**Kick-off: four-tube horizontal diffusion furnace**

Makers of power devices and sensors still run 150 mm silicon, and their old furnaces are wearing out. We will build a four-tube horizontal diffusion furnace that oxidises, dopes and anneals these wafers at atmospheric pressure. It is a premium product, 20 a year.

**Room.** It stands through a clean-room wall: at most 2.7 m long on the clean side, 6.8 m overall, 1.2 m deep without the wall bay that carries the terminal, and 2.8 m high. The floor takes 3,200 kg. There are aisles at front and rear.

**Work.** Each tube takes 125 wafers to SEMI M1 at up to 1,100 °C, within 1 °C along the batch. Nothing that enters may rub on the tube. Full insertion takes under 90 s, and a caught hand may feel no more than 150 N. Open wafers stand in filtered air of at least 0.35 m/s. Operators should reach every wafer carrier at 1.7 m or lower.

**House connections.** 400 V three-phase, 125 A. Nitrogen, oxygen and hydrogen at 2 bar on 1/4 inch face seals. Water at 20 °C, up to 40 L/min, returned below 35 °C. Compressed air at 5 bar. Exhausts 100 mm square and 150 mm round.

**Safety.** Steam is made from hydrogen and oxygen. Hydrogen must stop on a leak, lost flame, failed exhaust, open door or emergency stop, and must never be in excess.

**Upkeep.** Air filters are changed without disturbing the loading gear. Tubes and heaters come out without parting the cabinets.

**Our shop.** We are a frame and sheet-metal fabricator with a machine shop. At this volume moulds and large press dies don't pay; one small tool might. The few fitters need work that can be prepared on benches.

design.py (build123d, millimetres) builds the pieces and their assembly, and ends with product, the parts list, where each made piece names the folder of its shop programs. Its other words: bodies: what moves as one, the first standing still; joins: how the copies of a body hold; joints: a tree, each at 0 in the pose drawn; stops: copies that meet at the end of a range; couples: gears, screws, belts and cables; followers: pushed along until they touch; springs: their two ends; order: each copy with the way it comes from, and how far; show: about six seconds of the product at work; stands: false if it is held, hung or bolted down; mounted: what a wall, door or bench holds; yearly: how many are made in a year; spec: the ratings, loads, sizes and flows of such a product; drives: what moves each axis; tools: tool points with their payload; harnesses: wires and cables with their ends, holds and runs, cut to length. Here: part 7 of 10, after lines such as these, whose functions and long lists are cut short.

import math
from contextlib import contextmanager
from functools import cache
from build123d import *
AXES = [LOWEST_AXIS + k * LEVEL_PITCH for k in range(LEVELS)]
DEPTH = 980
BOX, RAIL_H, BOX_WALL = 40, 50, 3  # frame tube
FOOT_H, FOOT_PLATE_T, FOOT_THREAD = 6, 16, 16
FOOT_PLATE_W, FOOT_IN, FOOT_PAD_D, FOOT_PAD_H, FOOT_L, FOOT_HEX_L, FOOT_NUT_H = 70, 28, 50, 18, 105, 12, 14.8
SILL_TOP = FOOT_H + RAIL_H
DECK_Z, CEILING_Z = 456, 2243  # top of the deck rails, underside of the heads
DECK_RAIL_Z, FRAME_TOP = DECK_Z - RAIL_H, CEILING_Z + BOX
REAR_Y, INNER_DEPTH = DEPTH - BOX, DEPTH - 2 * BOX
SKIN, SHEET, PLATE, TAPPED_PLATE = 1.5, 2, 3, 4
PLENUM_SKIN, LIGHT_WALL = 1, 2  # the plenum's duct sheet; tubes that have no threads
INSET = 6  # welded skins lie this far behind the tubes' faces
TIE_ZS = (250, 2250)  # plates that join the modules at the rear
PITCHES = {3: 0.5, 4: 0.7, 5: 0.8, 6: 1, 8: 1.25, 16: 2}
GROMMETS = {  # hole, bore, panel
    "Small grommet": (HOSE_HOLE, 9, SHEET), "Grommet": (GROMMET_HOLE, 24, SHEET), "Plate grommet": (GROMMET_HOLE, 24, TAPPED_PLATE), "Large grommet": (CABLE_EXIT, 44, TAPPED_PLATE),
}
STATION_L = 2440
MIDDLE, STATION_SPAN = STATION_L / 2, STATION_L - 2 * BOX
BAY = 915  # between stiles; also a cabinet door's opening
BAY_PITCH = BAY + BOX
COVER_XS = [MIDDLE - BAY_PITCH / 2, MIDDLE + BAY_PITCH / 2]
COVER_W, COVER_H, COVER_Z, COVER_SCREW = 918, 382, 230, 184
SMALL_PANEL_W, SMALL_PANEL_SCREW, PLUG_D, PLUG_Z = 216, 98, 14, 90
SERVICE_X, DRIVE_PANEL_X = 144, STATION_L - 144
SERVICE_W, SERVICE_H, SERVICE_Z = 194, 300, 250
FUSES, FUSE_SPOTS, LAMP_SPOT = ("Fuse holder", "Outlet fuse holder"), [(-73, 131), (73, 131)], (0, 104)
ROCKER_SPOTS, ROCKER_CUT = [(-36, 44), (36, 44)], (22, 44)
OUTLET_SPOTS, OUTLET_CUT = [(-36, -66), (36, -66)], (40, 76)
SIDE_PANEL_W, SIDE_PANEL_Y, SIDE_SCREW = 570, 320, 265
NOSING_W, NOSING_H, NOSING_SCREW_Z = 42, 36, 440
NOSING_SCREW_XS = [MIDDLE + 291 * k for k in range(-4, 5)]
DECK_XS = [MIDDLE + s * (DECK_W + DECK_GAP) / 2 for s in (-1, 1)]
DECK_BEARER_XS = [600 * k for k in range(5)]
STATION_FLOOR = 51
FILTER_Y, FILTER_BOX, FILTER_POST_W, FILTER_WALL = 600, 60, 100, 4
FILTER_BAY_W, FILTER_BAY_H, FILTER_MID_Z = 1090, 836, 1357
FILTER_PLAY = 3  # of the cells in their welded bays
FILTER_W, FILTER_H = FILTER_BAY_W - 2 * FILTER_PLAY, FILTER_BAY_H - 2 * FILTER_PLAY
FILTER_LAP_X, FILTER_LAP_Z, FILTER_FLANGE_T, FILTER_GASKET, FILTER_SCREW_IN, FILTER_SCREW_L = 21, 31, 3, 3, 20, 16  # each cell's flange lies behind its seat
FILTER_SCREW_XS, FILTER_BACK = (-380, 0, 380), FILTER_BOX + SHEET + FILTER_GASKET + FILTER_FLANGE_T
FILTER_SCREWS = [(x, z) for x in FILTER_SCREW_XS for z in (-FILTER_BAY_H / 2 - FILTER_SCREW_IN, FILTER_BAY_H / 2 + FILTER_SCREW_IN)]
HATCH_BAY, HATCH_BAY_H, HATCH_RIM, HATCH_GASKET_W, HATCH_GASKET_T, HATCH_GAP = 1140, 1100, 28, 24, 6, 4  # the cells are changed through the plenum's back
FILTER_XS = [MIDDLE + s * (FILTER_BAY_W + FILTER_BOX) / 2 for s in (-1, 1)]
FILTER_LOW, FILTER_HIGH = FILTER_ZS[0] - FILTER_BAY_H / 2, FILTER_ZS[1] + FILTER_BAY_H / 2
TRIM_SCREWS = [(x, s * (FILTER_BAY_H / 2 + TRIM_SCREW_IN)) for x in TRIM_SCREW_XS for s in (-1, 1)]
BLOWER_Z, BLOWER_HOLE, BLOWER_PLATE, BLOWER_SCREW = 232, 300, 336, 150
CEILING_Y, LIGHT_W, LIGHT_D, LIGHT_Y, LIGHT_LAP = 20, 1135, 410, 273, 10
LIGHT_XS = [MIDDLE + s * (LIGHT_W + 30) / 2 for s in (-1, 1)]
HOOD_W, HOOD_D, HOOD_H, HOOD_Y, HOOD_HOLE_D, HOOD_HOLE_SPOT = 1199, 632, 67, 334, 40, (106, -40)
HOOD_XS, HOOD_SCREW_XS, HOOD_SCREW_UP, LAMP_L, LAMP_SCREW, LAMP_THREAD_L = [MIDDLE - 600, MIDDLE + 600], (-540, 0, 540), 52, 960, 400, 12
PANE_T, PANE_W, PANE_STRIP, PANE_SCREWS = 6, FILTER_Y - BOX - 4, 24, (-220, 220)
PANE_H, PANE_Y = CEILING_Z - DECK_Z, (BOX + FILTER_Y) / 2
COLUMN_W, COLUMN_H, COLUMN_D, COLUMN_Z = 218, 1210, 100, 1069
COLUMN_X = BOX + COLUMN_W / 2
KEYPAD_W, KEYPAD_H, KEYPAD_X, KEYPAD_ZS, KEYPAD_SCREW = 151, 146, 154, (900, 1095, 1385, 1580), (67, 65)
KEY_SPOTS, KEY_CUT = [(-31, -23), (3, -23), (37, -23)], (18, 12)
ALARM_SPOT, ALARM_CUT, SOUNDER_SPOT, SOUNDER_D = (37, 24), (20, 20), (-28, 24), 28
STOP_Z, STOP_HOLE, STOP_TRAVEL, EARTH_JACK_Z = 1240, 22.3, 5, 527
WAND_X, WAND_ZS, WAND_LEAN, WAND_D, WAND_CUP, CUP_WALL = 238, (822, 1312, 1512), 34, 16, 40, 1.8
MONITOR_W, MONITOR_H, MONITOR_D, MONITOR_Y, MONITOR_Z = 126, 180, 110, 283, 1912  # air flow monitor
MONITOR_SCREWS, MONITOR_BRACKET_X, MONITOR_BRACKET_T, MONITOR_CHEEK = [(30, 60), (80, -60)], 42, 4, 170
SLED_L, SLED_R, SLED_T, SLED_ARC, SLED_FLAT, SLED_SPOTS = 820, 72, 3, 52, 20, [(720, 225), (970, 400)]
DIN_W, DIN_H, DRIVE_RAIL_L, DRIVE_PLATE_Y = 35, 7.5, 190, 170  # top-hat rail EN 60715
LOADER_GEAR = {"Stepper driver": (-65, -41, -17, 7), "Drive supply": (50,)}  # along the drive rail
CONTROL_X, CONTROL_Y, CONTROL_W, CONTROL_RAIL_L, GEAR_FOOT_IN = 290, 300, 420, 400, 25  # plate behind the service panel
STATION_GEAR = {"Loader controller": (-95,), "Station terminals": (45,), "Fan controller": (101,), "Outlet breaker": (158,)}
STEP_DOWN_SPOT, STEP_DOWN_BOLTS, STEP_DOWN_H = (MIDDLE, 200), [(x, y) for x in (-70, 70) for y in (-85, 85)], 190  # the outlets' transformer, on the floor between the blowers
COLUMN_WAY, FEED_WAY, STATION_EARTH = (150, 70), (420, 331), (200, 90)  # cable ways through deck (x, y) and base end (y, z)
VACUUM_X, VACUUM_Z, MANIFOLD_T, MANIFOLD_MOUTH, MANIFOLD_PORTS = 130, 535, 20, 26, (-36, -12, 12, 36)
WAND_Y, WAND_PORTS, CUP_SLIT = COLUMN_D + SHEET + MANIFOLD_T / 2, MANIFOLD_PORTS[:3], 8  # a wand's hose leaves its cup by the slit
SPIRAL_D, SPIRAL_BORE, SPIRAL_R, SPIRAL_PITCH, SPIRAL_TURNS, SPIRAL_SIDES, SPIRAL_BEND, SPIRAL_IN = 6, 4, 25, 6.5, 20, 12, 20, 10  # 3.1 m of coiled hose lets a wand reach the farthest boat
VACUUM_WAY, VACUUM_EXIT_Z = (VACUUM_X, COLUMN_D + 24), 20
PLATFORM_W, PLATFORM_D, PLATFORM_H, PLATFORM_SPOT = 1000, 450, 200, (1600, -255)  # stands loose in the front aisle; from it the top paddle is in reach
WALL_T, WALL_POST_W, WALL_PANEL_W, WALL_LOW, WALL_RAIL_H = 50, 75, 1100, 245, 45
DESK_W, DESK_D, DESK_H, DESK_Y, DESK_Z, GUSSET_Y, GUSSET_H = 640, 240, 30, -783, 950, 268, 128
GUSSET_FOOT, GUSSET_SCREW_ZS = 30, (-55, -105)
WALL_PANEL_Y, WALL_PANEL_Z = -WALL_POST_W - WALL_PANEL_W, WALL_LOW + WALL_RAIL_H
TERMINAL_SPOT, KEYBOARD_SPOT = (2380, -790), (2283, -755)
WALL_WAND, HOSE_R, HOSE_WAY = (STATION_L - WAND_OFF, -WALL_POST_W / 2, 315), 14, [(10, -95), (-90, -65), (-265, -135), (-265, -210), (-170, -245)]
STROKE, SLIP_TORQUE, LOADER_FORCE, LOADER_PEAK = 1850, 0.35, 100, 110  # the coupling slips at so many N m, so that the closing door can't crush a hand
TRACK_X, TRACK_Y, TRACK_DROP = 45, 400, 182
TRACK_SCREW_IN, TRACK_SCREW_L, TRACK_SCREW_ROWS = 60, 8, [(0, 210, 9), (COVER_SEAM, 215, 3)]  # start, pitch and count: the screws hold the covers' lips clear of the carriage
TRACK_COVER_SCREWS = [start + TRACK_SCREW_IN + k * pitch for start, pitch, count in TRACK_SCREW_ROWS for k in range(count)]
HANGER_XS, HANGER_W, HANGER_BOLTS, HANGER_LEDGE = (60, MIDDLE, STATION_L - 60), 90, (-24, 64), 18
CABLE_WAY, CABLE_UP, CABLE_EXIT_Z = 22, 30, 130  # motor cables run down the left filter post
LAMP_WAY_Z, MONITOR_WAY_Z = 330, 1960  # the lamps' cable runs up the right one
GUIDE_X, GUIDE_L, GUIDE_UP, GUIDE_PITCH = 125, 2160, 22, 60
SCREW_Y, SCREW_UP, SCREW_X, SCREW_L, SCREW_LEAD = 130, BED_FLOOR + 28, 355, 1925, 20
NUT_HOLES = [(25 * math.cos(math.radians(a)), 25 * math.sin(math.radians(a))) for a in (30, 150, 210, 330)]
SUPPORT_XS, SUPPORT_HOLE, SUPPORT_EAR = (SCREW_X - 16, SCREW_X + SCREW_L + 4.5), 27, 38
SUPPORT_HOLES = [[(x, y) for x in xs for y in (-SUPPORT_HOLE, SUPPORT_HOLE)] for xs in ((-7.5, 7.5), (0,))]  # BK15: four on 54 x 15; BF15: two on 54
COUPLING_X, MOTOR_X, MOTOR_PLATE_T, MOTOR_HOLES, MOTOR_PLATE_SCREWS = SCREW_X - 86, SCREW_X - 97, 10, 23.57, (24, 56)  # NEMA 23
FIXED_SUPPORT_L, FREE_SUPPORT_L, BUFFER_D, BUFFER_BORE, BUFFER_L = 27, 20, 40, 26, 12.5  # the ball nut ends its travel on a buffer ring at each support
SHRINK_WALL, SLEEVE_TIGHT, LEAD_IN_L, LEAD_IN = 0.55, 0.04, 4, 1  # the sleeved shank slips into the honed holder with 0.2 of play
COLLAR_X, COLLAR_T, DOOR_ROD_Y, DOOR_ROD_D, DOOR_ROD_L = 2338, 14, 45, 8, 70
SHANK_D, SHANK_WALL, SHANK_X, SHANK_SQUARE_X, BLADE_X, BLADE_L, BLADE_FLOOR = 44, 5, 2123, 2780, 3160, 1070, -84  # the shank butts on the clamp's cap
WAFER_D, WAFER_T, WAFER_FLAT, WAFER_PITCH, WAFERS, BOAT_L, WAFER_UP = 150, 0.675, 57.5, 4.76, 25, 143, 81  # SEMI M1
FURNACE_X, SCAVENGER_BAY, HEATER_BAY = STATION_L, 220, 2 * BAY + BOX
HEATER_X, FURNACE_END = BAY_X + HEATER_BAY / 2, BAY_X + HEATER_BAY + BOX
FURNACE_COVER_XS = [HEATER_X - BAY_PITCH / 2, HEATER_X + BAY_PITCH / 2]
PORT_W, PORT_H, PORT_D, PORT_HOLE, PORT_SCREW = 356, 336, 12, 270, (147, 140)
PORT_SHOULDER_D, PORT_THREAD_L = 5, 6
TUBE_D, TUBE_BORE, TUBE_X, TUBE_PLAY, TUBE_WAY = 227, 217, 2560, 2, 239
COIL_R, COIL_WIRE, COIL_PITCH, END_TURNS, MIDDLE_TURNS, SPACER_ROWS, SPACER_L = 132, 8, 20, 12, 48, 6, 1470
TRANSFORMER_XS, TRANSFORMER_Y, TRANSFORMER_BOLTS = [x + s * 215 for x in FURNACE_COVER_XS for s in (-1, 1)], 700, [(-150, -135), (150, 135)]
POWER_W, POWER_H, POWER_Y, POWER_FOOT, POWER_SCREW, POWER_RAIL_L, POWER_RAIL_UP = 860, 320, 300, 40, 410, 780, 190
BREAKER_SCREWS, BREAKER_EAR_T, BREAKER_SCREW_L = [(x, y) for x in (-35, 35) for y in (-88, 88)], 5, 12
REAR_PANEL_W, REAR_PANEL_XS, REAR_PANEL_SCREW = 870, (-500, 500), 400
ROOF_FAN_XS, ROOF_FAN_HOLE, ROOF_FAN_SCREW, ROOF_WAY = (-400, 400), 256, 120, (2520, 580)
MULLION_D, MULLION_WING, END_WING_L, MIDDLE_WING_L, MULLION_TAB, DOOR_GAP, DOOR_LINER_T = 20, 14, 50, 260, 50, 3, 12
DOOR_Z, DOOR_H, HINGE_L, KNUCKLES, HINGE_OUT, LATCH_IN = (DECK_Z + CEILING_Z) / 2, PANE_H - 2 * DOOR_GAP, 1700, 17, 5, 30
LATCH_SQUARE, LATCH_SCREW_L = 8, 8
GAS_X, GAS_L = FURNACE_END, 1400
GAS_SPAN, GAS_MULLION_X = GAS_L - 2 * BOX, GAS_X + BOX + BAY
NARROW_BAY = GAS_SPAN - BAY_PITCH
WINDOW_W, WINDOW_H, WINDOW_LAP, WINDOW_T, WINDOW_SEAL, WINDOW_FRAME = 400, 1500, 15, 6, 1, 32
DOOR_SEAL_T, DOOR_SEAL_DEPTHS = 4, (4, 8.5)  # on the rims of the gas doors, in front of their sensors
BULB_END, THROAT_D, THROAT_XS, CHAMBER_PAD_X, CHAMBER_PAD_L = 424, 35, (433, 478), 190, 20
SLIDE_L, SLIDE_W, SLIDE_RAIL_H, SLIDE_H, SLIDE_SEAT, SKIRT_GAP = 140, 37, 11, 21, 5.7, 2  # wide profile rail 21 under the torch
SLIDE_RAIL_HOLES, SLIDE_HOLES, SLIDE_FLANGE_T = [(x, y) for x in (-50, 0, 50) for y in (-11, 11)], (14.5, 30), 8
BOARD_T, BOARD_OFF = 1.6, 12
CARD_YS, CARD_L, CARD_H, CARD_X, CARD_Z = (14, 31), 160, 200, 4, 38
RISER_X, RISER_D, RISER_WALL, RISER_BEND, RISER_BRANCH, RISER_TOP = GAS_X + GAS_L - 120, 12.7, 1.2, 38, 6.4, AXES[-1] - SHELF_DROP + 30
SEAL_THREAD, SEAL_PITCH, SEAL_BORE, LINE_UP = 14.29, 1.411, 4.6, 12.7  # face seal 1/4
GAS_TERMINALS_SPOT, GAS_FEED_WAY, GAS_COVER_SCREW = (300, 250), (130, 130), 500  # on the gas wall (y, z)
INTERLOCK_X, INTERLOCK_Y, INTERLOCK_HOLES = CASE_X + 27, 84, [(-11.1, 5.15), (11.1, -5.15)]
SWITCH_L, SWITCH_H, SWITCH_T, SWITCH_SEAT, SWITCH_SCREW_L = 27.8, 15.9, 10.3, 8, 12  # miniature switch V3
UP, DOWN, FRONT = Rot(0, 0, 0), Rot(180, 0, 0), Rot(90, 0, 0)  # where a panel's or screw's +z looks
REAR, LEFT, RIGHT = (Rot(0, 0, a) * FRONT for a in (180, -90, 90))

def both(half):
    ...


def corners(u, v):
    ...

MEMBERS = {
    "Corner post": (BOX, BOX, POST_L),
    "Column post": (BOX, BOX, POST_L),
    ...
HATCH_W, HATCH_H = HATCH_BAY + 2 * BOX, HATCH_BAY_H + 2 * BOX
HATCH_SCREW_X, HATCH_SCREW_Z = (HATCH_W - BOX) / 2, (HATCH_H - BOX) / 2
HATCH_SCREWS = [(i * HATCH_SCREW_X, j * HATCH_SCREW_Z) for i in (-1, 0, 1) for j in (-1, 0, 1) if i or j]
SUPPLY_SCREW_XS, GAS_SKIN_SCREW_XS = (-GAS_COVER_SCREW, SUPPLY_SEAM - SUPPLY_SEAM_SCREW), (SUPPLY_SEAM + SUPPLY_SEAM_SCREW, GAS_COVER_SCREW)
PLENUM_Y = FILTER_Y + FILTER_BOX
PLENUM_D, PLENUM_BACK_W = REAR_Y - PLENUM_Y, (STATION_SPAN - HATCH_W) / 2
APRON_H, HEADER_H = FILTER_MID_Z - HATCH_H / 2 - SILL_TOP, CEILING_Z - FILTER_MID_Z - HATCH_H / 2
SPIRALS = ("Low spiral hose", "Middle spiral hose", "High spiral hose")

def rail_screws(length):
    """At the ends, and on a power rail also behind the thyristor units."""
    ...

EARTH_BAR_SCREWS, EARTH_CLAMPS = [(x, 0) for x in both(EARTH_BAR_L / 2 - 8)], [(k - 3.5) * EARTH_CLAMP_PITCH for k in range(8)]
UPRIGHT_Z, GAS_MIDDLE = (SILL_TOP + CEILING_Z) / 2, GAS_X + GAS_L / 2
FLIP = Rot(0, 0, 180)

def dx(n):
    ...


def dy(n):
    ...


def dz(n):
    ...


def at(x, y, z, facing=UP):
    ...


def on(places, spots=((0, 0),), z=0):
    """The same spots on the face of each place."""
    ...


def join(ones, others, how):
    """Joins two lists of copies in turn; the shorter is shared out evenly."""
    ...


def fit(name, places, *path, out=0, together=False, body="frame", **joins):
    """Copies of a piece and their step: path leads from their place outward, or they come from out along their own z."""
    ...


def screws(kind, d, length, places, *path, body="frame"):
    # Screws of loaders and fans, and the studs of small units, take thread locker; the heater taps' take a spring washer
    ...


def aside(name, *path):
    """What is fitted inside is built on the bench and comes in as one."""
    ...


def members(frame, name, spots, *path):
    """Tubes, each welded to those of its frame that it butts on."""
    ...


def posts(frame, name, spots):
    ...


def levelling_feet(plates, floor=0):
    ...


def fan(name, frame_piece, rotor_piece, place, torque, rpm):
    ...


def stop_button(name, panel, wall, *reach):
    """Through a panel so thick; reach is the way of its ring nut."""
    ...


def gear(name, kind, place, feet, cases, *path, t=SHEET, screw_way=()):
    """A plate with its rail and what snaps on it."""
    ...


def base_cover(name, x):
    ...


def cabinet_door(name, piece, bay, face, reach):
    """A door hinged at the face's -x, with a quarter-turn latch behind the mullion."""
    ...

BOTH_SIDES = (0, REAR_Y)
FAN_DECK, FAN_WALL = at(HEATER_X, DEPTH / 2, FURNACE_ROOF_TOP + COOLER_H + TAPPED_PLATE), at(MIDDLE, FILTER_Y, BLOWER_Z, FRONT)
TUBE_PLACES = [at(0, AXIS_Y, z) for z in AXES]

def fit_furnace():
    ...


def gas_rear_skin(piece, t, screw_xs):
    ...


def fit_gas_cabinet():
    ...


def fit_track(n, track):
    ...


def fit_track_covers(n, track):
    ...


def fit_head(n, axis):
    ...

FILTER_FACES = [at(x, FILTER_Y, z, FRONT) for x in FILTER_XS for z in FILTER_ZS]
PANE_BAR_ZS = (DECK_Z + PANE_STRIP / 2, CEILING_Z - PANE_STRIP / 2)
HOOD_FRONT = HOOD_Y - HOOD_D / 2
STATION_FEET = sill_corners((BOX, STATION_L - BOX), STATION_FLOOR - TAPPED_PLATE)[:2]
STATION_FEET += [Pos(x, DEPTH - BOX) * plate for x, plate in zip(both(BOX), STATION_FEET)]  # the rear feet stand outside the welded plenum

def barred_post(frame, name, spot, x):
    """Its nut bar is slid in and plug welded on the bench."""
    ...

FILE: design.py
def fit_station_frame():
    frame, post_xs, plenum_y = {}, (0, STATION_L - BOX), PLENUM_Y + PLENUM_D / 2
    cross_sills = members(frame, "Cross sill", [(0, BOX, FOOT_H)])
    posts(frame, "Column post", [(0, 0)])
    rear_posts = posts(frame, "Corner post", [(0, REAR_Y)])
    sills = members(frame, "Station sill", [(BOX, 0, FOOT_H)], dx(20)) + members(frame, "Station rear sill", [(BOX, REAR_Y, FOOT_H)], dx(20))
    members(frame, "Station deck rail", [(BOX, 0, DECK_RAIL_Z)], dx(20))
    heads = members(frame, "Station head", [(BOX, y, CEILING_Z) for y in BOTH_SIDES], dx(20))
    rear_posts += posts(frame, "Corner post", [(post_xs[1], y) for y in BOTH_SIDES])[1:]
    cross_sills += members(frame, "Cross sill", [(post_xs[1], BOX, FOOT_H)], dx(60))
    floor = fit("Station floor", at(MIDDLE, DEPTH / 2, STATION_FLOOR), dz(-60), weld=sills)
    join(fit("Foot plate", STATION_FEET, dz(-60), weld=sills), cross_sills + rear_posts, "weld")
    members(frame, "Stile", [(MIDDLE - BOX / 2 + k * BAY_PITCH, 0, SILL_TOP) for k in (-1, 0, 1)], dy(-60))
    fit("Earth stud", at(*STATION_EARTH, STATION_FLOOR), dz(20), dy(-150), weld=floor)
    filter_posts = barred_post(frame, "Cable post", (0, FILTER_Y, SILL_TOP), HANGER_XS[0])
    filter_posts += barred_post(frame, "Filter post", (STATION_L - FILTER_POST_W, FILTER_Y, SILL_TOP), HANGER_XS[2])
    members(frame, "Filter rail", [(FILTER_POST_W, FILTER_Y, FILTER_LOW - FILTER_BOX)], dz(1900))
    mullion = barred_post(frame, "Filter mullion", (MIDDLE - FILTER_BOX / 2, FILTER_Y, FILTER_LOW), HANGER_XS[1])
    members(frame, "Filter transom", [(x - FILTER_BAY_W / 2, FILTER_Y, FILTER_MID_Z - FILTER_BOX / 2) for x in FILTER_XS], dy(400))
    top_rail = members(frame, "Filter rail", [(FILTER_POST_W, FILTER_Y, FILTER_HIGH)], dz(80))
    cross_heads = members(frame, "Cross head", [(x, BOX, CEILING_Z) for x in post_xs], dz(60))
    bearers = members(frame, "Deck bearer", [(x, BOX, DECK_RAIL_Z) for x in DECK_BEARER_XS], dz(100))
    fit("Fan wall", FAN_WALL, dy(100), dz(2300), weld=floor + bearers[1:4])
    fit("Base end", at(STATION_L - INSET, PANE_Y, (SILL_TOP + DECK_RAIL_Z) / 2, RIGHT), out=20, weld=bearers[-1:])
    seats = [at(FILTER_XS[0], PLENUM_Y, FILTER_MID_Z, FRONT), at(FILTER_XS[1], PLENUM_Y + SHEET, FILTER_MID_Z, REAR)]
    seats = fit("Filter seat", seats, dy(20), dz(1900), weld=filter_posts)
    join(seats, mullion, "weld")
    hatch_posts = members(frame, "Hatch post", [(MIDDLE + x - BOX / 2, REAR_Y, SILL_TOP) for x in both(HATCH_SCREW_X)], dy(60))
    hatch_rails = members(frame, "Hatch rail", [(MIDDLE - HATCH_BAY / 2, REAR_Y, FILTER_MID_Z + z - BOX / 2) for z in both(HATCH_SCREW_Z)], dy(60))
    for piece, z, rail in zip(("Plenum apron", "Plenum header"), (SILL_TOP + APRON_H / 2, CEILING_Z - HEADER_H / 2), hatch_rails):
        fit(piece, at(MIDDLE, DEPTH - INSET, z, REAR), out=20, weld=[rail, *hatch_posts])
    backs = fit("Plenum back", [at(MIDDLE + x, DEPTH - INSET, UPRIGHT_Z, REAR) for x in both((HATCH_W + PLENUM_BACK_W) / 2)], out=20, weld=rear_posts)
    join(backs, hatch_posts, "weld")
    fit("Plenum side", [at(INSET, plenum_y, UPRIGHT_Z, LEFT), at(STATION_L - INSET, plenum_y, UPRIGHT_Z, RIGHT)], out=20, weld=rear_posts)
    fit("Plenum roof", at(MIDDLE, plenum_y, FRAME_TOP - INSET), dz(20), weld=top_rail + heads[1:])
    ceiling = fit("Ceiling", at(MIDDLE, LIGHT_Y, CEILING_Z), dy(-650), weld=heads[:1] + top_rail)
    fit("Hood bar", [at(x, HOOD_FRONT + SKIN + PLATE / 2, FRAME_TOP) for x in HOOD_XS], dz(20), weld=heads[:1])
    fit("Pane bar", [at(SHEET + PANE_T, PANE_Y, z, LEFT) for z in PANE_BAR_ZS], out=30, weld=bearers[:1] + cross_heads[:1])
    fit("Corner strip", at(STATION_L - 22, FILTER_Y - SKIN, DOOR_Z, FRONT), dx(60), weld=filter_posts[1:])
    fit("Monitor bracket", at(MONITOR_BRACKET_X, MONITOR_Y, MONITOR_Z, RIGHT), dx(-60), weld=filter_posts[:1])
    return bearers, ceiling


def fit_filters():
    """Each cell passes the hatch, moves sideways in the plenum and goes forward into its bay."""
    for face, sill in zip(FILTER_FACES, [sill for k in (1, 2) for sill in ("Filter rail-1", f"Filter transom-{k}")]):
        to_middle = (MIDDLE - face.position.X, 0, FILTER_MID_Z - face.position.Z)
        fit("Air filter", on(face, [(0, -FILTER_PLAY)]), dy(100), to_middle, dy(400), rests=[sill])
    hatch = at(MIDDLE, DEPTH + HATCH_GAP, FILTER_MID_Z, FRONT)
    fit("Hatch gasket", at(MIDDLE, DEPTH, FILTER_MID_Z, REAR), out=20, glue=["Hatch post-1", "Hatch post-2"])
    fit("Plenum hatch", hatch, dy(60))
    screws("Button", 5, 16, [place * DOWN for place in on(hatch, HATCH_SCREWS, -PLENUM_SKIN)])


def fit_column():
    face = at(COLUMN_X, 0, COLUMN_Z, FRONT)
    keypads = [at(KEYPAD_X, -PLATE, z, FRONT) for z in KEYPAD_ZS]
    wands = [at(WAND_X, WAND_Y, z, Rot(0, WAND_LEAN, 0)) for z in WAND_ZS]
    with aside("column", dy(-150)):
        column = fit("Column", face)
        back = fit("Column back", at(COLUMN_X, COLUMN_D + SHEET, COLUMN_Z, REAR), out=20, weld=column)
        cups = fit("Wand cup", wands, dy(20), weld=back)
        manifold = fit("Wand manifold", at(VACUUM_X, COLUMN_D + SHEET, VACUUM_Z, REAR), out=20)
        for piece, port in zip(SPIRALS[::-1], WAND_PORTS[::-1]):
            fit(piece, at(VACUUM_X - port, WAND_Y, VACUUM_Z + MANIFOLD_MOUTH), dz(SPIRAL_IN + 2), dx(8), dy(80), press=manifold)
    screws("Button", 5, 10, [at(BOX + SHEET, BOX / 2, z, RIGHT) for z in KEYPAD_ZS], dx(100), dy(-40))
    fit("Vacuum wand", wands, dx(60), dy(-150), out=50, rests=cups, press=[f"{piece}-1" for piece in SPIRALS])
    fit("Earth jack", at(COLUMN_X, 0, EARTH_JACK_Z, FRONT), out=30)
    stop_button("emergency off", at(KEYPAD_X, 0, STOP_Z, FRONT), SHEET, dz(KEYPAD_ZS[2] - STOP_Z), dy(-120))
    panels = fit("Keypad", keypads, out=50)
    screws("Button", 4, 8, on(keypads, corners(*KEYPAD_SCREW)))
    for piece, spot in zip(("White key", "Green key", "Blue key", "Alarm key"), KEY_SPOTS + [ALARM_SPOT]):
        fit(piece, on(keypads, [spot]), out=80, snap=panels)
    fit("Sounder", on(keypads, [SOUNDER_SPOT]), out=80)


def fit_service_panel():
    face, plate_face = at(SERVICE_X, -SKIN, COVER_Z, FRONT), at(SERVICE_X, 0, SERVICE_Z, FRONT)
    with aside("service panel", dy(-100)):
        panel = fit("Service panel", face)
        plate = fit("Service plate", plate_face, out=-10, weld=panel)
        for piece, spot in zip(FUSES, FUSE_SPOTS):
            fit(piece, on(plate_face, [spot]), out=50)
        fit("Pilot lamp", on(plate_face, [LAMP_SPOT]), out=60)
        fit("Rocker housing", on(plate_face, ROCKER_SPOTS), out=50, snap=plate)
        fit("Rocker", on(plate_face, ROCKER_SPOTS), together=True)
        fit("Socket outlet", on(plate_face, OUTLET_SPOTS), out=50, snap=plate)
    screws("Button", 4, 8, on(face, corners(SMALL_PANEL_SCREW, COVER_SCREW)))

def fit_load_station():
    with aside("station frame", dx(-100)):
        bearers, ceiling = fit_station_frame()
        levelling_feet(STATION_FEET[:2], TAPPED_PLATE)
        levelling_feet(STATION_FEET[2:])
    ties = [at(x, DEPTH + 5, z, REAR) for x in (FURNACE_X, GAS_X) for z in TIE_ZS]
    fit("Tie plate", ties, out=20)
    screws("Button", 6, 12, on(ties, [(x, 0) for x in both(BOX / 2)]))
    fit("Large grommet", at(HANGER_XS[0], FILTER_Y, CABLE_EXIT_Z, FRONT), dx(400), dy(-700), out=20, snap=["Cable post-1"])
    fit("Plate grommet", at(HANGER_XS[0], FILTER_Y, MONITOR_WAY_Z, FRONT), dx(400), dy(-700), out=20, snap=["Cable post-1"])
    fit("Plate grommet", at(HANGER_XS[-1], FILTER_Y, LAMP_WAY_Z, FRONT), dx(-400), dy(-700), out=20, snap=["Filter post-1"])
    fit("Junction box", FAN_WALL, dx(200), dy(-700), out=20)
    for k, x in enumerate(COVER_XS, 1):
        fan(f"blower {k}", "Blower frame", "Blower wheel", at(x, FILTER_Y, BLOWER_Z, FRONT), 1.6, 2500)
    drive_feet, control_feet = ([(x, POWER_FOOT / 2) for x in both(w / 2 - GEAR_FOOT_IN)] for w in (DRIVE_RAIL_L, CONTROL_W))
    gear("drive plate", "Drive", at(DRIVE_PANEL_X, DRIVE_PLATE_Y, STATION_FLOOR), drive_feet, LOADER_GEAR, dx(-300))
    gear("control plate", "Control", at(CONTROL_X, CONTROL_Y, STATION_FLOOR), control_feet, STATION_GEAR, dx(240))
    fit("Outlet transformer", at(*STEP_DOWN_SPOT, STATION_FLOOR), dz(20), dx(300), dy(-400))
    fit("Grommet", at(STATION_L - INSET - SHEET, *FEED_WAY, LEFT), dy(-500), out=400, snap=["Base end-1"])
    fit("Plate grommet", at(*VACUUM_WAY, STATION_FLOOR), dz(15), dy(-170), snap=["Station floor-1"])
    fit("Filter trim", FILTER_FACES, out=700)
    screws("Button", 4, 8, on(FILTER_FACES, TRIM_SCREWS, SKIN))
    for n, z in enumerate(AXES, 1):
        for stage in (fit_track, fit_track_covers):
            stage(n, at(TRACK_X, TRACK_Y, z - TRACK_DROP))
    for n, axis in enumerate(TUBE_PLACES, 1):
        fit_head(n, axis)
    fit_filters()

    fit("Nosing", at(MIDDLE, 0, DECK_Z), dy(-60))
    screws("Button", 4, 8, [at(x, -SHEET, NOSING_SCREW_Z, FRONT) for x in NOSING_SCREW_XS])
    deck = fit("Column deck plate", at(DECK_XS[0], PANE_Y, DECK_Z + SHEET), dz(4), dx(20), dy(-650), rests=bearers[:3])
    fit("Grommet", at(*COLUMN_WAY, DECK_Z + SHEET), dy(-120), out=10, snap=deck)
    fit("Grommet", at(*VACUUM_WAY, DECK_Z + SHEET), dy(-170), out=10, snap=deck)
    deck += fit("Deck plate", at(DECK_XS[1], PANE_Y, DECK_Z + SHEET), dz(4), dx(-20), dy(-650), rests=bearers[2:])
    for spot in SLED_SPOTS[::-1]:
        fit("Quartz sled", at(*spot, DECK_Z + SHEET), dz(4), dy(-500), rests=deck)
    fit("Diffuser", [at(x, LIGHT_Y, CEILING_Z + PLATE) for x in LIGHT_XS], dz(120), rests=ceiling)
    for k, x in enumerate(HOOD_XS, 1):
        with aside(f"lamp hood {k}", dz(80)):
            fit("Lamp hood", at(x, HOOD_Y, FRAME_TOP + HOOD_H))
            fit("Ceiling lamp", at(x, LIGHT_Y, FRAME_TOP + HOOD_H - SKIN), dz(-80))
            screws("Button", 4, 12, [at(x + u, LIGHT_Y, FRAME_TOP + HOOD_H) for u in both(LAMP_SCREW)])
    screws("Button", 4, 8, [at(x + u, HOOD_FRONT, FRAME_TOP + HOOD_SCREW_UP, FRONT) for x in HOOD_XS for u in HOOD_SCREW_XS])
    monitor = at(MONITOR_BRACKET_X, MONITOR_Y, MONITOR_Z)
    fit("Flow monitor", monitor, dy(-450))
    fit("Flow display", monitor, together=True)
    screws("Button", 4, 12, [monitor * at(-MONITOR_BRACKET_T, y, z, LEFT) for y, z in MONITOR_SCREWS])
    fit_column()
    strips = [at(0, PANE_Y, z, LEFT) for z in PANE_BAR_ZS]
    fit("End pane", at(SHEET, PANE_Y, DOOR_Z, LEFT), out=20)
    fit("Pane strip", strips, out=20)
    screws("Button", 4, 16, on(strips, [(x, 0) for x in PANE_SCREWS]))
    for piece, face, reach in (("Side panel", at(-SKIN, SIDE_PANEL_Y, COVER_Z, LEFT), SIDE_SCREW), ("Drive panel", at(DRIVE_PANEL_X, -SKIN, COVER_Z, FRONT), SMALL_PANEL_SCREW)):
        fit(piece, face, out=60)
        screws("Button", 4, 8, on(face, corners(reach, COVER_SCREW)))
    fit("Hole plug", at(DRIVE_PANEL_X, -SKIN, PLUG_Z, FRONT), out=20, snap=["Drive panel-1"])
    fit_service_panel()


def fit_doors_and_covers():
    down = dz(DECK_RAIL_Z - 36 - DOOR_Z)
    for side, y, facing, inward, reach in (("front", 0, FRONT, 1, (dy(100), dz(250), dx(-100), dy(1000))), ("rear", DEPTH, REAR * FLIP, -1, (dy(-70), down, dy(200)))):
        for name, x, hand, aside_x in zip(("load end", "source end"), FURNACE_COVER_XS, (UP, FLIP), both(150)):
            cabinet_door(f"{side} {name} door", "Furnace door", BAY, at(x, y, DOOR_Z, facing * hand), (dy(25 * inward), dx(aside_x), down, dy(-200 * inward)))
        cabinet_door(f"{side} torch door", "Gas door", BAY, at(GAS_MULLION_X - BAY / 2, y, DOOR_Z, facing), reach)
        cabinet_door(f"{side} gas line door", "Narrow door", NARROW_BAY, at(GAS_MULLION_X + BOX + NARROW_BAY / 2, y, DOOR_Z, facing * FLIP), reach)
    for k, x in enumerate(COVER_XS + FURNACE_COVER_XS, 1):
        base_cover(f"base cover {k}", x)
    rear = [at(HEATER_X + x, DEPTH + SKIN, COVER_Z, REAR) for x in REAR_PANEL_XS]
    fit("Rear panel", rear, out=20)
    screws("Button", 4, 8, on(rear, corners(REAR_PANEL_SCREW, COVER_SCREW)))
    front = at(GAS_MIDDLE, -SKIN, COVER_Z, FRONT)
    fit("Regulator cover", front, out=50)
    screws("Button", 4, 8, on(front, corners(GAS_COVER_SCREW, COVER_SCREW)))
    gas_rear_skin("Gas base skin", SKIN, GAS_SKIN_SCREW_XS)
    fit("Step platform", at(*PLATFORM_SPOT, PLATFORM_H), dy(-300))


def fit_partition():
    near = fit("Wall post", at(STATION_L, -WALL_POST_W, 0), dy(-60))
    rail = fit("Wall rail", at(STATION_L, WALL_PANEL_Y, WALL_LOW), dy(-20), weld=near)
    fit("Wall post", at(STATION_L, WALL_PANEL_Y - WALL_POST_W, 0), dy(-20), weld=rail)
    fit("Wall panel", at(STATION_L, WALL_PANEL_Y, WALL_PANEL_Z), dx(-60), glue=near + rail)
    gussets = [at(STATION_L, DESK_Y + y, DESK_Z) for y in both(GUSSET_Y)]
    with aside("terminal shelf", dx(-20)):
        shelf = fit("Terminal shelf", at(STATION_L - DESK_D / 2, DESK_Y, DESK_Z))
        fit("Shelf gusset", gussets, dz(-40), weld=shelf)
    screws("Button", 5, 10, [gusset * at(-PLATE, -GUSSET_FOOT / 2, z, LEFT) for gusset in gussets for z in GUSSET_SCREW_ZS])
    fit("Terminal", at(*TERMINAL_SPOT, DESK_Z, LEFT), dz(20), rests=shelf)
    fit("Terminal screen", at(*TERMINAL_SPOT, DESK_Z, LEFT), together=True)
    fit("Keyboard", at(*KEYBOARD_SPOT, DESK_Z), dz(20), rests=shelf)
    clip = fit("Wand clip", at(*WALL_WAND), dx(-20), glue=near)
    with aside("wall wand", dx(-15), dy(-60), dx(-200)):
        wand = fit("Vacuum wand", at(*WALL_WAND, Rot(0, 0, 90)), snap=clip)
        fit("Wand hose", at(*WALL_WAND[:2], HOSE_R), dz(-12), press=wand)


fit_furnace()
fit_gas_cabinet()
fit_load_station()
fit_partition()
fit_doors_and_covers()


# ---------------------------------------------------------------- what each piece is
CREAM, WHITE, BLACK, MIRROR, BRUSHED, ALU = "#ddd5b4 paint", "#f2efe6 paint", "#141414 paint", "polished stainless steel", "stainless steel", "aluminium"


def thread(male, d, axis, span, spots=((0, 0),), pitch=None):
    """Threads along "x", "y" or "z" over span."""
    k = "xyz".index(axis)
    return [{"male": male, "d": d, "pitch": pitch or PITCHES[d], "from": [*s[:k], span[0], *s[k:]], "to": [*s[:k], span[1], *s[k:]]} for s in spots]


def seal_threads(male, *spans):
    return [t for span in spans for t in thread(male, SEAL_THREAD, "x", span, pitch=SEAL_PITCH)]


MADE = [
    ("mild steel S235", CREAM, ", ".join(MEMBERS) + ", Foot plate, Foot bar, Tie plate, Mullion tab, Hood bar, Pane bar, Furnace floor, Lacing bar, Nut bar, Gland plate, Window frame"),
    ("steel DC01", CREAM, "Station floor, Fan wall, Plenum back, Plenum apron, Plenum header, Plenum hatch, Plenum side, Plenum roof, Base end, Filter seat, Ceiling, Lamp hood, Pane strip, Base cover, "
     "Power cover, Prefilter frame, Side panel, Drive panel, Service panel, Service plate, Furnace roof, Scavenger skin, Zone panel, Rear panel, Fan deck, Furnace door, Gas door, "
     "Narrow door, Gas end skin, Gas base skin, Regulator cover, Regulator panel, Gas roof, Vent stub, Cable ladder, Door mullion, Interlock striker, Isolator cover, Supply panel"),
    ("steel DC01", WHITE, "Wall post, Wall rail"),
    ("steel DC01", BLACK, "Controller case, Controller front, Card cage"),
    ("galvanised steel DX51D", "zinc steel", "Drive plate, Control plate, Power plate, Cable trough"),
    ("stainless steel 304", MIRROR, "Filter trim, Deck plate, Column deck plate, Nosing, Corner strip, Column, Column back, Track pan, Long track cover, Short track cover, Loop tray, "
     "Scavenger face, Scavenger surround, Door plate, Gas wall, Gas shelf, Neck cover, Torch post, Monitor bracket, Spring collar, Probe bracket"),
    ("stainless steel 304", BRUSHED, "Door spring, Wand cup, Terminal shelf, Shelf gusset, Heater shell, Heater end, Spike bar, Interlock bracket, Shelf rib, Drip tray, Drain stub, Spill tray"),
    ("stainless steel 316L", MIRROR, "Holder tube, Door hub, Scavenger door, Scavenger can, Scavenger back, Exhaust stub, Damper, Exhaust duct, Duct cap, Jacket skin, Rear jacket skin, Jacket liner, "
     "Injector cage, Nitrogen riser, Oxygen riser, Hydrogen riser, Riser cap, Inlet pipe"),
    ("aluminium 6063-T6", ALU, "Track bed"),
    ("aluminium 6061-T6", ALU, "Track hanger, Carriage, Nut bracket, Motor plate"),
    ("aluminium 6061-T6", "polished aluminium", "Paddle clamp, Clamp cap"),
    ("aluminium 6061-T6", BLACK, "Keypad, Neck ring, Torch yoke, Torch base"),
    ("acrylic", "clear", "End pane"),
    ("PA12", "black plastic", "Valve board frame, Link board frame"),
    ("FR4", "#12683c plastic", "Processor card, Analogue card, Valve board, Link board"),
    ("quartz glass", "clear", "Quartz sled, Quartz door, Quartz sleeve, Neck adapter, Torch chamber, Injector"),
    ("ceramic SiC", "#2e3033 plastic", "Heat baffle, Wafer boat"),
    ("ceramic fibre board", "#efebe0 plastic", "Heater lining, Heater insulation, Vestibule, End block, Source block, Door liner"),
    ("mica sheet", "#b4a68a plastic", "Tap board"),
    ("kanthal FeCrAl", "steel", "Heater coil, Heater tap"),
]
STEPPER, BALL_SCREW = "stepper motor size 23 x 76, shaft 8, 48 V 2.8 A, 1.9 N m, with its screws", f"ball screw and nut 20 x {SCREW_LEAD}, {SCREW_L} long, ends machined, with its flange screws"
GUIDE, FIXED_END, FREE_END = f"profile rail guide 15 x {GUIDE_L} with two blocks and its mounting screws", "fixed bearing unit BK15 with its screws", "floating bearing unit BF15 with its screws"
BLOWER, ROOF_FAN = "external-rotor motor with backward-curved wheel 280, 230 V 500 W, with its screws", "external-rotor motor with axial fan 250 and guard, 230 V 120 W, with its screws"
STOP, ROCKER = "emergency stop switch 22 mm, key release, 2 NC", "lit rocker switch 250 V 16 A"
HINGE, LATCH = f"continuous weld-on hinge 50 x {HINGE_L}", "quarter-turn latch with wing knob and detent"
FLOW_MONITOR, TERMINAL, KEY = "air flow monitor 24 V 3 W", "flat screen terminal 15 inch, 24 V 25 W", "lit push button 18 x 12, 24 V"
PILOT_BANK = "manifold of eight 3/2 solenoid valves 24 V 1 W with push-in fittings and its screws"
ISOLATOR = "moulded-case breaker and isolator 4-pole 400 V 125 A, rear line terminals, extended rotary handle for padlocks, with its screws"
SLIDE = f"wide profile rail guide 21 x {SLIDE_L} with one block, a stop bolt and its mounting screws"
INTERLOCK = "door interlock microswitch 250 V 5 A with lever, screw terminal and its screws"
BOUGHT = {  # name as sold, material, finish, grams
    "Levelling foot": (f"levelling foot M16 with swivel pad {FOOT_PAD_D} and hexagon top", "steel C45", "zinc steel", 310),
    "Air filter": (f"mini-pleat filter cell H14, {FILTER_W} x {FILTER_H}, with rear flange, gasket and captive screws", "PP", "#f1eee2 plastic", 7500),
    "Hatch gasket": (f"self-adhesive closed-cell foam tape {HATCH_GASKET_W} x {HATCH_GASKET_T}, cut to length", "foam", "black rubber"),
    "Prefilter": ("prefilter foam pad G3", "foam", "#55534c plastic"),
    "Recessed pull": ("snap-in recessed pull 118 x 45", "ABS", "black plastic", 25),
    "Blower frame": (BLOWER, "steel DC01", "zinc steel", 5500),
    "Blower wheel": (BLOWER, "aluminium 5052-H32", ALU, 2000),
    "Junction box": ("junction box 80 x 80 with six terminals, stud M5", "PC", "light grey plastic", 120),
    "Diffuser": (f"prismatic acrylic lighting sheet {PLATE}, cut to {LIGHT_W + 2 * LIGHT_LAP} x {LIGHT_D + 2 * LIGHT_LAP}", "acrylic", "#e4e6e2 plastic", 1420),
    "Ceiling lamp": ("LED luminaire 960 x 200, 230 V 36 W", "PC", "white plastic", 2200),
    "Fuse holder": ("panel fuse holder 5 x 20 with fuse T 6.3 A", "PA6", "black plastic", 10),
    "Outlet fuse holder": ("panel fuse holder 5 x 20 with fuse T 10 A", "PA6", "black plastic", 10),
    "Pilot lamp": ("pilot lamp 22 mm, green, 230 V", "PC", "#17a84b plastic", 20),
    "Rocker housing": (ROCKER, "PA6", "black plastic", 15),
    "Rocker": (ROCKER, "PC", "#c8281e plastic", 3),
    "Socket outlet": ("duplex outlet NEMA 5-15 with plate", "PC", "#d8cda4 plastic", 90),
    "Flow monitor": (FLOW_MONITOR, "ABS", "#e6e2d2 plastic", 900),
    "Flow display": (FLOW_MONITOR, "PC", "#2a2c2a plastic", 50),
    "White key": (KEY, "PC", "#d8d8d8 plastic", 10),
    "Green key": (KEY, "PC", "#0f8a4a plastic", 10),
    "Blue key": (KEY, "PC", "#1848a8 plastic", 10),
    "Alarm key": ("lit push button 20 x 20, 24 V", "PC", "#8a1414 plastic", 12),
    "Sounder": ("panel buzzer 28 mm, 24 V", "ABS", "black plastic", 20),
    "Stop guard": ("guard collar for emergency stop 22 mm", "PC", "#f0c010 plastic", 45),
    "Stop body": (STOP, "PA6", "black plastic", 60),
    "Stop head": (STOP, "PA6", "#d42414 plastic", 20),
    "Stop nut": ("ring nut M22 x 1", "PA6", "black plastic", 3),
    "Earth jack": ("wrist strap socket 4 mm", "brass C360", "chrome", 10),
    "Vacuum wand": ("vacuum wafer wand", "PA6", "#1e2226 plastic", 45),
    "Wand clip": ("self-adhesive wand holder", "ABS", "white plastic", 15),
    "Hole plug": (f"snap-in hole plug {PLUG_D}", "PA6", "#b8b090 plastic", 1),
    "Step platform": (f"welded clean-room step platform {PLATFORM_W} x {PLATFORM_D} x {PLATFORM_H}, slip-proof perforated tread, 150 kg", "stainless steel 304", BRUSHED, 14000),
    "Wand hose": ("coiled vacuum hose 6 x 4", "PVC", "#ddd5b4 plastic", 120),
    "Wall panel": ("clean-room honeycomb wall panel 50", "aluminium 5052-H32", WHITE, 21000),
    "Terminal": (TERMINAL, "ABS", "black plastic", 3000),
    "Terminal screen": (TERMINAL, "glass", "#9fbfe0 plastic", 200),
    "Keyboard": ("USB keyboard", "ABS", "black plastic", 600),
    "Drive rail": (f"top-hat rail 35 x 7.5 x {DRIVE_RAIL_L} with its screws", "steel DC01", "zinc steel", 65),
    "Power rail": (f"top-hat rail 35 x 7.5 x {POWER_RAIL_L} with its screws", "steel DC01", "zinc steel", 270),
    "Control rail": (f"top-hat rail 35 x 7.5 x {CONTROL_RAIL_L} with its screws", "steel DC01", "zinc steel", 140),
    "Loader controller": ("PLC 24 V, 28 in, 20 out, with serial bus", "PC", "#4a4e54 plastic", 750),
    "Station terminals": ("row of 20 double-deck rail terminals with bridges", "PA6", "grey plastic", 200),
    "Control terminals": ("row of 48 double-deck rail terminals with bridges and fuses", "PA6", "grey plastic", 480),
    "Gas terminals": ("row of 40 double-deck rail terminals with fuses and four relays 24 V, 250 V 6 A", "PA6", "grey plastic", 520),
    "Fan controller": ("fan speed controller 230 V 6 A, rail mounted", "PC", "light grey plastic", 190),
    "Outlet transformer": ("encapsulated transformer 230 V to 120 V, 2 kVA, low inrush, with its bolts", "steel DC01", "grey paint", 22000),
    "Outlet breaker": ("residual-current circuit breaker 2-pole 120 V 15 A, 5 mA", "PA6", "light grey plastic", 200),
    "Control breaker": ("circuit breaker 2-pole 230 V 30 A", "PA6", "light grey plastic", 140),
    "Distribution block": ("distribution block 4-pole 400 V 125 A", "PA6", "grey plastic", 380),
    "Door sensor": ("inductive safety sensor M8, 24 V, with an input for wiring in series", "stainless steel 304", BRUSHED, 22),
    "Exhaust gauge": ("panel differential pressure monitor, four channels 250 Pa, 24 V, with alarm contact", "ABS", "#26282c plastic", 200),
    "Pressure tap": ("weld-on compression fitting for tube 6", "stainless steel 316", BRUSHED, 16),
    "Mains gland": ("brass cable gland M50 x 1.5, cable 27 to 35 mm, IP68", "brass C360", "chrome", 400),
    "Gland nut": ("brass lock nut M50 x 1.5", "brass C360", "chrome", 50),
    **{name: (f"rubber grommet for a {hole} mm hole, {hole} x {bore}, {wall} mm panel", "rubber", "black rubber") for name, (hole, bore, wall) in GROMMETS.items()},
    "Edge trim": ("rubber grommet strip for a 2 mm panel, cut to length", "rubber", "black rubber"),
    **{f"{door} seal": (f"self-adhesive EPDM sponge strip {DOOR_SEAL_T} thick, cut for a door {bay} wide", "foam", "black rubber") for door, bay in (("Gas door", BAY), ("Narrow door", NARROW_BAY))},
    "Earth stud": ("weld-on earth boss with stud M8 and nut", "mild steel S235", "steel", 55),
    "Manifold": ("manifold with five push-in fittings 6.35, stud M5", "aluminium 6061-T6", ALU, 140),
    "Wand manifold": (f"manifold with three push-in fittings {SPIRAL_D} and one 6.35, stud M5", "aluminium 6061-T6", ALU, 135),
    **{name: (f"PU spiral hose {SPIRAL_D} x {SPIRAL_BORE}, working length 2.5 m, tails cut for {z - VACUUM_Z} closed", "TPU", "black plastic") for name, z in zip(SPIRALS, WAND_ZS)},
    "Air link": ("PU tube 6.35 x 4", "TPU", "white plastic", 2),
    "Door rod": (f"shoulder screw 8 x {DOOR_ROD_L}, M6, ISO 7379, stainless", "stainless steel 304", MIRROR, 35),
    "Stepper driver": ("stepper driver 48 V 4 A, rail mounted", "PC", "#30343a plastic", 180),
    "Drive supply": ("rail power supply 48 V 5 A", "aluminium 5052-H32", ALU, 900),
    "Main breaker": (ISOLATOR, "PA6", "#3a3c40 plastic", 2200),
    "Isolator handle": (ISOLATOR, "PA6", "#d42414 plastic", 220),
    "Control contactor": ("contactor 4-pole 230 V 25 A, coil 24 V", "PA6", "light grey plastic", 230),
    "Earth bar": ("brass earth bar with eight clamps and its screws", "brass CW617N", "brass", 380),
    "Leak switch": ("water leak switch 24 V, 120 C, closed when dry, with adhesive foot", "stainless steel 304", BRUSHED, 35),
    "Cabinet thermostat": ("bimetal limit thermostat 24 V, opens at 70 C, reset by hand, on an insulating stud M5", "stainless steel 304", BRUSHED, 25),
    "Tube breaker": ("circuit breaker 3-pole 400 V 40 A", "PA6", "light grey plastic", 204),
    "Contactor": ("contactor 3-pole 400 V 95 A, coil 24 V", "PA6", "grey plastic", 1013),
    "Thyristor unit": ("three-zone thyristor power unit 400 V 40 A with heat sink", "aluminium 6061-T6", "#24262a plastic", 4200),
    "Control supply": ("rail power supply 24 V 20 A", "aluminium 5052-H32", ALU, 1300),
    "Safety relay": ("safety relay 24 V, two channels", "PA6", "#e8c020 plastic", 180),
    "Transformer": ("three single-phase heater transformers 400 V, 3 + 12 + 3 kVA, on one base with its bolts, primary fuses 8, 32 and 8 A", "steel DC01", "#6a5a48 paint", 110000),
    "Zone controller": ("temperature controller 48 x 96, 24 V", "PC", "#26282c plastic", 300),
    "Limit controller": ("over-temperature limiter 48 x 48 for three thermocouples, latching, 24 V", "PC", "#26282c plastic", 150),
    "Flow switch": ("water flow switch 24 V, press sleeve 28 to hose tail 28", "brass CW617N", "brass", 520),
    "Plate screw": (f"set of four button head shoulder screws {PORT_SHOULDER_D} x {PORT_D}, M4, stainless", "stainless steel 304", BRUSHED, 12),
    "Track screw": (f"set of {len(TRACK_COVER_SCREWS)} button head screws M4 x {TRACK_SCREW_L}, stainless", "stainless steel 304", BRUSHED, 15),
    "Air cooler": ("finned air-to-water cooler 1600 x 500, 25 kW, with its screws", "aluminium 5052-H32", ALU, 38000),
    "Roof fan frame": (ROOF_FAN, "steel DC01", "black paint", 2000),
    "Roof fan rotor": (ROOF_FAN, "steel DC01", "black paint", 700),
    "Hinge frame leaf": (HINGE, "stainless steel 304", BRUSHED, 1100),
    "Hinge door leaf": (HINGE, "stainless steel 304", BRUSHED, 850),
    "Latch barrel": (LATCH, "PA6-GF30", "black plastic", 20),
    "Latch knob": (LATCH, "zinc", "black paint", 60),
    "Latch tongue": ("quarter-turn tongue 44 for square 8, with its flange screw M4", "steel DC01", "zinc steel", 24),
    "Spacer set": (f"set of interlocking alumina coil spacers, {SPACER_ROWS} rows", "ceramic Al2O3", "white plastic", 4500),
    "Spike thermocouple": ("duplex spike thermocouple type R, alumina sheath 6", "ceramic Al2O3", BRUSHED, 70),
    "Door probe": ("thermocouple type R, quartz sheath 8 x 850", "quartz glass", MIRROR, 220),
    "Door gland": ("sliding probe gland M12 x 1 for sheath 8", "stainless steel 316", MIRROR, 85),
    "Guide rail": (GUIDE, "bearing steel 100Cr6", "steel", 3180),
    "Guide block": (GUIDE, "bearing steel 100Cr6", "steel", 360),
    "Buffer": (f"polyurethane buffer ring {BUFFER_D} x {BUFFER_BORE} x {BUFFER_L}", "TPU", "black rubber", 11),
    "Process tube": (f"one-piece silicon carbide diffusion tube {TUBE_D} x {TUBE_BORE}, CVD sealed, with ball neck 35", "ceramic SiC", "#2e3033 plastic"),
    "Paddle": (f"one-piece silicon carbide cantilever paddle for 150 mm boats, 7 kg, shank ground to {SHANK_D} h8", "ceramic SiC", "#2e3033 plastic"),
    "Shank sleeve": (f"PTFE heat-shrink sleeve, shrunk to {SHANK_D} x {SHRINK_WALL}", "PTFE", "white plastic"),
    "Tube collar": ("braided ceramic fibre rope 12, one turn", "felt", "white felt", 50),
    "Chamber pad": (f"ceramic fibre tape {CHAMBER_PAD_L} x 2, three turns", "felt", "white felt", 15),
    "Slide rail": (SLIDE, "bearing steel 100Cr6", "steel", 420),
    "Slide block": (SLIDE, "bearing steel 100Cr6", "steel", 240),
    "Door window": (f"fire-rated wired safety glass {WINDOW_T}, cut to size, in a silicone edge gasket", "glass", "clear"),
    "Limit sensor": ("inductive proximity sensor M8, 24 V", "stainless steel 304", BRUSHED, 15),
    "Ball screw": (BALL_SCREW, "bearing steel 100Cr6", "steel", 4500),
    "Ball nut": (BALL_SCREW, "bearing steel 100Cr6", "steel", 400),
    "Fixed support": (FIXED_END, "steel C45", "blackened steel", 500),
    "Fixed bearing": (FIXED_END, "bearing steel 100Cr6", "steel", 80),
    "Free support": (FREE_END, "steel C45", "blackened steel", 340),
    "Free bearing": (FREE_END, "bearing steel 100Cr6", "steel", 30),
    "Coupling": (f"torque-limiting bellows safety coupling with clamp hubs 8 / 12, set and sealed at {SLIP_TORQUE} N m", "aluminium 6061-T6", ALU, 85),
    "Loader motor": (STEPPER, "steel DC01", "black paint", 1040),
    "Motor shaft": (STEPPER, "steel C45", "steel", 10),
    "Conduit clip": ("conduit clip 16, stud M4", "stainless steel 304", MIRROR, 30),
    "Probe socket": ("thermocouple socket type R with its two through screws", "PA6", "#e06420 plastic", 24),
    "Neck collar": ("braided ceramic fibre rope 12", "felt", "white felt", 6),
    "Neck clamp": ("pinch clamp clip for ball joint 35", "stainless steel 304", BRUSHED, 13),
    "Torch clamp": ("pinch clamp clip for ball joint 28", "stainless steel 304", BRUSHED, 12),
    "Injector clamp": ("pinch clamp clip for ball joint 19", "stainless steel 304", BRUSHED, 11),
    "Igniter": ("fibre-insulated ceramic sleeve heater 230 V 400 W with thermocouple and cut-out, terminals on cold tails 70 long", "ceramic steatite", "#d8d2c4 plastic", 190),
    "Flame sensor": ("ultraviolet flame sensor 24 V in its weld-in sight tube M12", "stainless steel 316", BRUSHED, 30),
    "Water elbow": ("compression elbow for tube 6.35 with weld spigot 10", "stainless steel 316", BRUSHED, 30),
    "Card guide": (f"pair of snap-in card guides {CARD_L} for boards {BOARD_T}", "PA6", "black plastic", 10),
    "Card ejector": ("set of four card ejectors", "PA6", "white plastic", 12),
    "Case plug": ("set of four domed snap-in hole plugs 6", "PA6", "black plastic", 1.2),
    "Upper pilot bank": (PILOT_BANK + ", plugged at the right", "aluminium 6061-T6", "#bdb9b0 plastic", 210),
    "Lower pilot bank": (PILOT_BANK + ", plugged at the left", "aluminium 6061-T6", "#bdb9b0 plastic", 210),
    "Air elbow": ("push-in elbow M5 for tube 6.35", "PBT-GF30", "white plastic", 5),
    "Air wye": ("push-in Y for tube 6.35", "PBT-GF30", "black plastic", 8),
    "Interlock switch": (INTERLOCK, "PA6", "black plastic", 7),
    "Interlock lever": (INTERLOCK, "stainless steel 304", BRUSHED, 5),
    "Gas filter": ("in-line gas filter 3 nm, face seal 1/4 male to weld end 12.7", "stainless steel 316", MIRROR, 110),
    "Gas valve": ("diaphragm valve, air opened, face seal 1/4 female with gaskets", "stainless steel 316", MIRROR, 225),
    "Flow controller": ("mass flow controller 24 V, face seal 1/4 male", "stainless steel 316", BRUSHED, 736),
    "Check valve": ("check valve, face seal 1/4 female with gasket to tube fitting 6.35", "stainless steel 316", MIRROR, 90),
    "Oxygen switch": ("gas flow switch 24 V with check valve, closes above 6 l/min, face seal 1/4 female with gasket to tube fitting 6.35", "stainless steel 316", MIRROR, 130),
    "Purge valve": ("diaphragm valve, air closed, with orifice for 5 l/min, face seal 1/4 female with gasket to tube fitting 6.35", "stainless steel 316", MIRROR, 225),
    "Hand valve": ("diaphragm shut-off valve with knob, face seal 1/4 male", "stainless steel 316", BRUSHED, 270),
    "Inlet gland": ("long weld gland 6.35 with nut and gasket, face seal 1/4 female", "stainless steel 316", MIRROR, 40),
    "Branch gland": ("flexible bellows tube 6.35, 7 bar, weld end to face seal 1/4 male with nut", "stainless steel 316", MIRROR, 36),
    "Riser clamp": (f"rail of three pipe clips {RISER_D} with its screws", "PA6", "black plastic", 125),
    "Bulkhead": ("bulkhead connector, face seal 1/4 male to weld stub 6.35", "stainless steel 316", MIRROR, 45),
    "Bulkhead nut": ("jam nut 9/16-18", "stainless steel 316", MIRROR, 6),
    "Purge check valve": ("check valve with purge tee and limiting orifice for 10 l/min of hydrogen, face seal 1/4 female with gasket to two tube fittings 6.35", "stainless steel 316", MIRROR, 130),
    "Hydrogen shutoff": ("solenoid shut-off valve for hydrogen, normally closed, encapsulated coil 24 V 8 W, weld stub 6.35 to face seal 1/4 female with gasket", "stainless steel 316", BRUSHED, 380),
    "Regulator": ("gas pressure regulator 0 to 4 bar with gauge, face seal 1/4 female with gaskets", "stainless steel 316", BRUSHED, 950),
    "Hydrogen detector": ("catalytic hydrogen detector 24 V 2 W with alarm contact, stud M5", "aluminium 6061-T6", "#c8a018 paint", 280),
    "Exhaust switch": ("differential pressure switch 20 to 200 Pa, set to 25 Pa, 24 V, hollow stud M5", "PA6", "grey plastic", 130),
    "Return manifold": ("manifold with five push-in fittings 6.35 and a flow switch 24 V, 0.5 l/min, in each of four branches, stud M5", "aluminium 6061-T6", ALU, 240),
    "Torch monitor": ("temperature monitor for four type K thermocouples, 24 V, rail mounted", "PC", "light grey plastic", 220),
    "Flame safeguard": ("hard-wired flame safeguard relay for four burners, 24 V, 5 s trial, latching, rail mounted", "PA6", "#e8c020 plastic", 420),
    "Bubbler valves": ("three-valve bubbler manifold, air operated, with clamp nuts for stems 12", "PTFE", "white plastic", 260),
    "Bubbler bath": ("bubbler temperature bath 230 V 80 W with thermostat and thermal fuse", "aluminium 5052-H32", "#d8d8d2 paint", 4500),
    "Bubbler flask": ("quartz bubbler 800 ml", "quartz glass", "clear", 800),

    "Wafer lot": (f"{WAFERS} silicon wafers {WAFER_D}", "crystal silicon", "#59607a plastic", 690),
}
THREADS = {
    "Latch knob": thread(False, 4, "z", (-MULLION_D - PLATE, LATCH_SCREW_L + 2 - MULLION_D - PLATE)),
    "Latch tongue": thread(True, 4, "z", (-PLATE, LATCH_SCREW_L - PLATE)),
    "Levelling foot": thread(True, FOOT_THREAD, "z", (FOOT_PAD_H, FOOT_L - FOOT_HEX_L)),
    "Air filter": thread(True, 5, "z", (-FILTER_BOX - SHEET, FILTER_SCREW_L - FILTER_BACK), FILTER_SCREWS),
    "Blower frame": thread(True, 5, "z", (0, SHEET - 10), corners(BLOWER_SCREW, BLOWER_SCREW)),
    "Roof fan frame": thread(True, 5, "z", (0, SHEET - 10), corners(ROOF_FAN_SCREW, ROOF_FAN_SCREW)),
    "Earth bar": thread(True, 5, "z", (0, SHEET - 10), EARTH_BAR_SCREWS),
    "Main breaker": thread(True, 4, "z", (0, BREAKER_EAR_T - BREAKER_SCREW_L), BREAKER_SCREWS),
    "Transformer": thread(True, 8, "z", (0, -11), TRANSFORMER_BOLTS),
    "Outlet transformer": thread(True, 6, "z", (0, -9), STEP_DOWN_BOLTS),
    **{f"{kind} rail": thread(True, 4, "z", (0, -7), [(x, 0) for x in rail_screws(length)]) for kind, length in (("Drive", DRIVE_RAIL_L), ("Power", POWER_RAIL_L), ("Control", CONTROL_RAIL_L))},
    **{f"{end} support": thread(True, 6, "z", (-28, SUPPORT_EAR - 28 - 45), spots) for end, spots in zip(("Fixed", "Free"), SUPPORT_HOLES)},
    "Ball nut": thread(True, 5, "x", (0, 10), NUT_HOLES),
    "Loader motor": thread(True, 4, "z", (0, 7), corners(MOTOR_HOLES, MOTOR_HOLES)),
    "Interlock lever": thread(True, 3, "z", (0, SWITCH_SEAT - SWITCH_SCREW_L), INTERLOCK_HOLES),
    "Slide rail": thread(True, 4, "z", (0, SLIDE_SEAT - 10), SLIDE_RAIL_HOLES),
    "Slide block": thread(True, 4, "z", (SLIDE_H, SLIDE_H + 16 - SLIDE_FLANGE_T), corners(*SLIDE_HOLES)),
    "Ceiling lamp": thread(False, 4, "z", (0, -LAMP_THREAD_L), [(x, 0) for x in both(LAMP_SCREW)]),
    "Junction box": thread(True, 5, "z", (0, -8)),
    "Fuse holder": thread(True, 12, "z", (0, -35), pitch=1),
    "Outlet fuse holder": thread(True, 12, "z", (0, -35), pitch=1),
    "Pilot lamp": thread(True, 22, "z", (0, -38), pitch=1),
    "Sounder": thread(True, SOUNDER_D, "z", (0, -25), pitch=1),
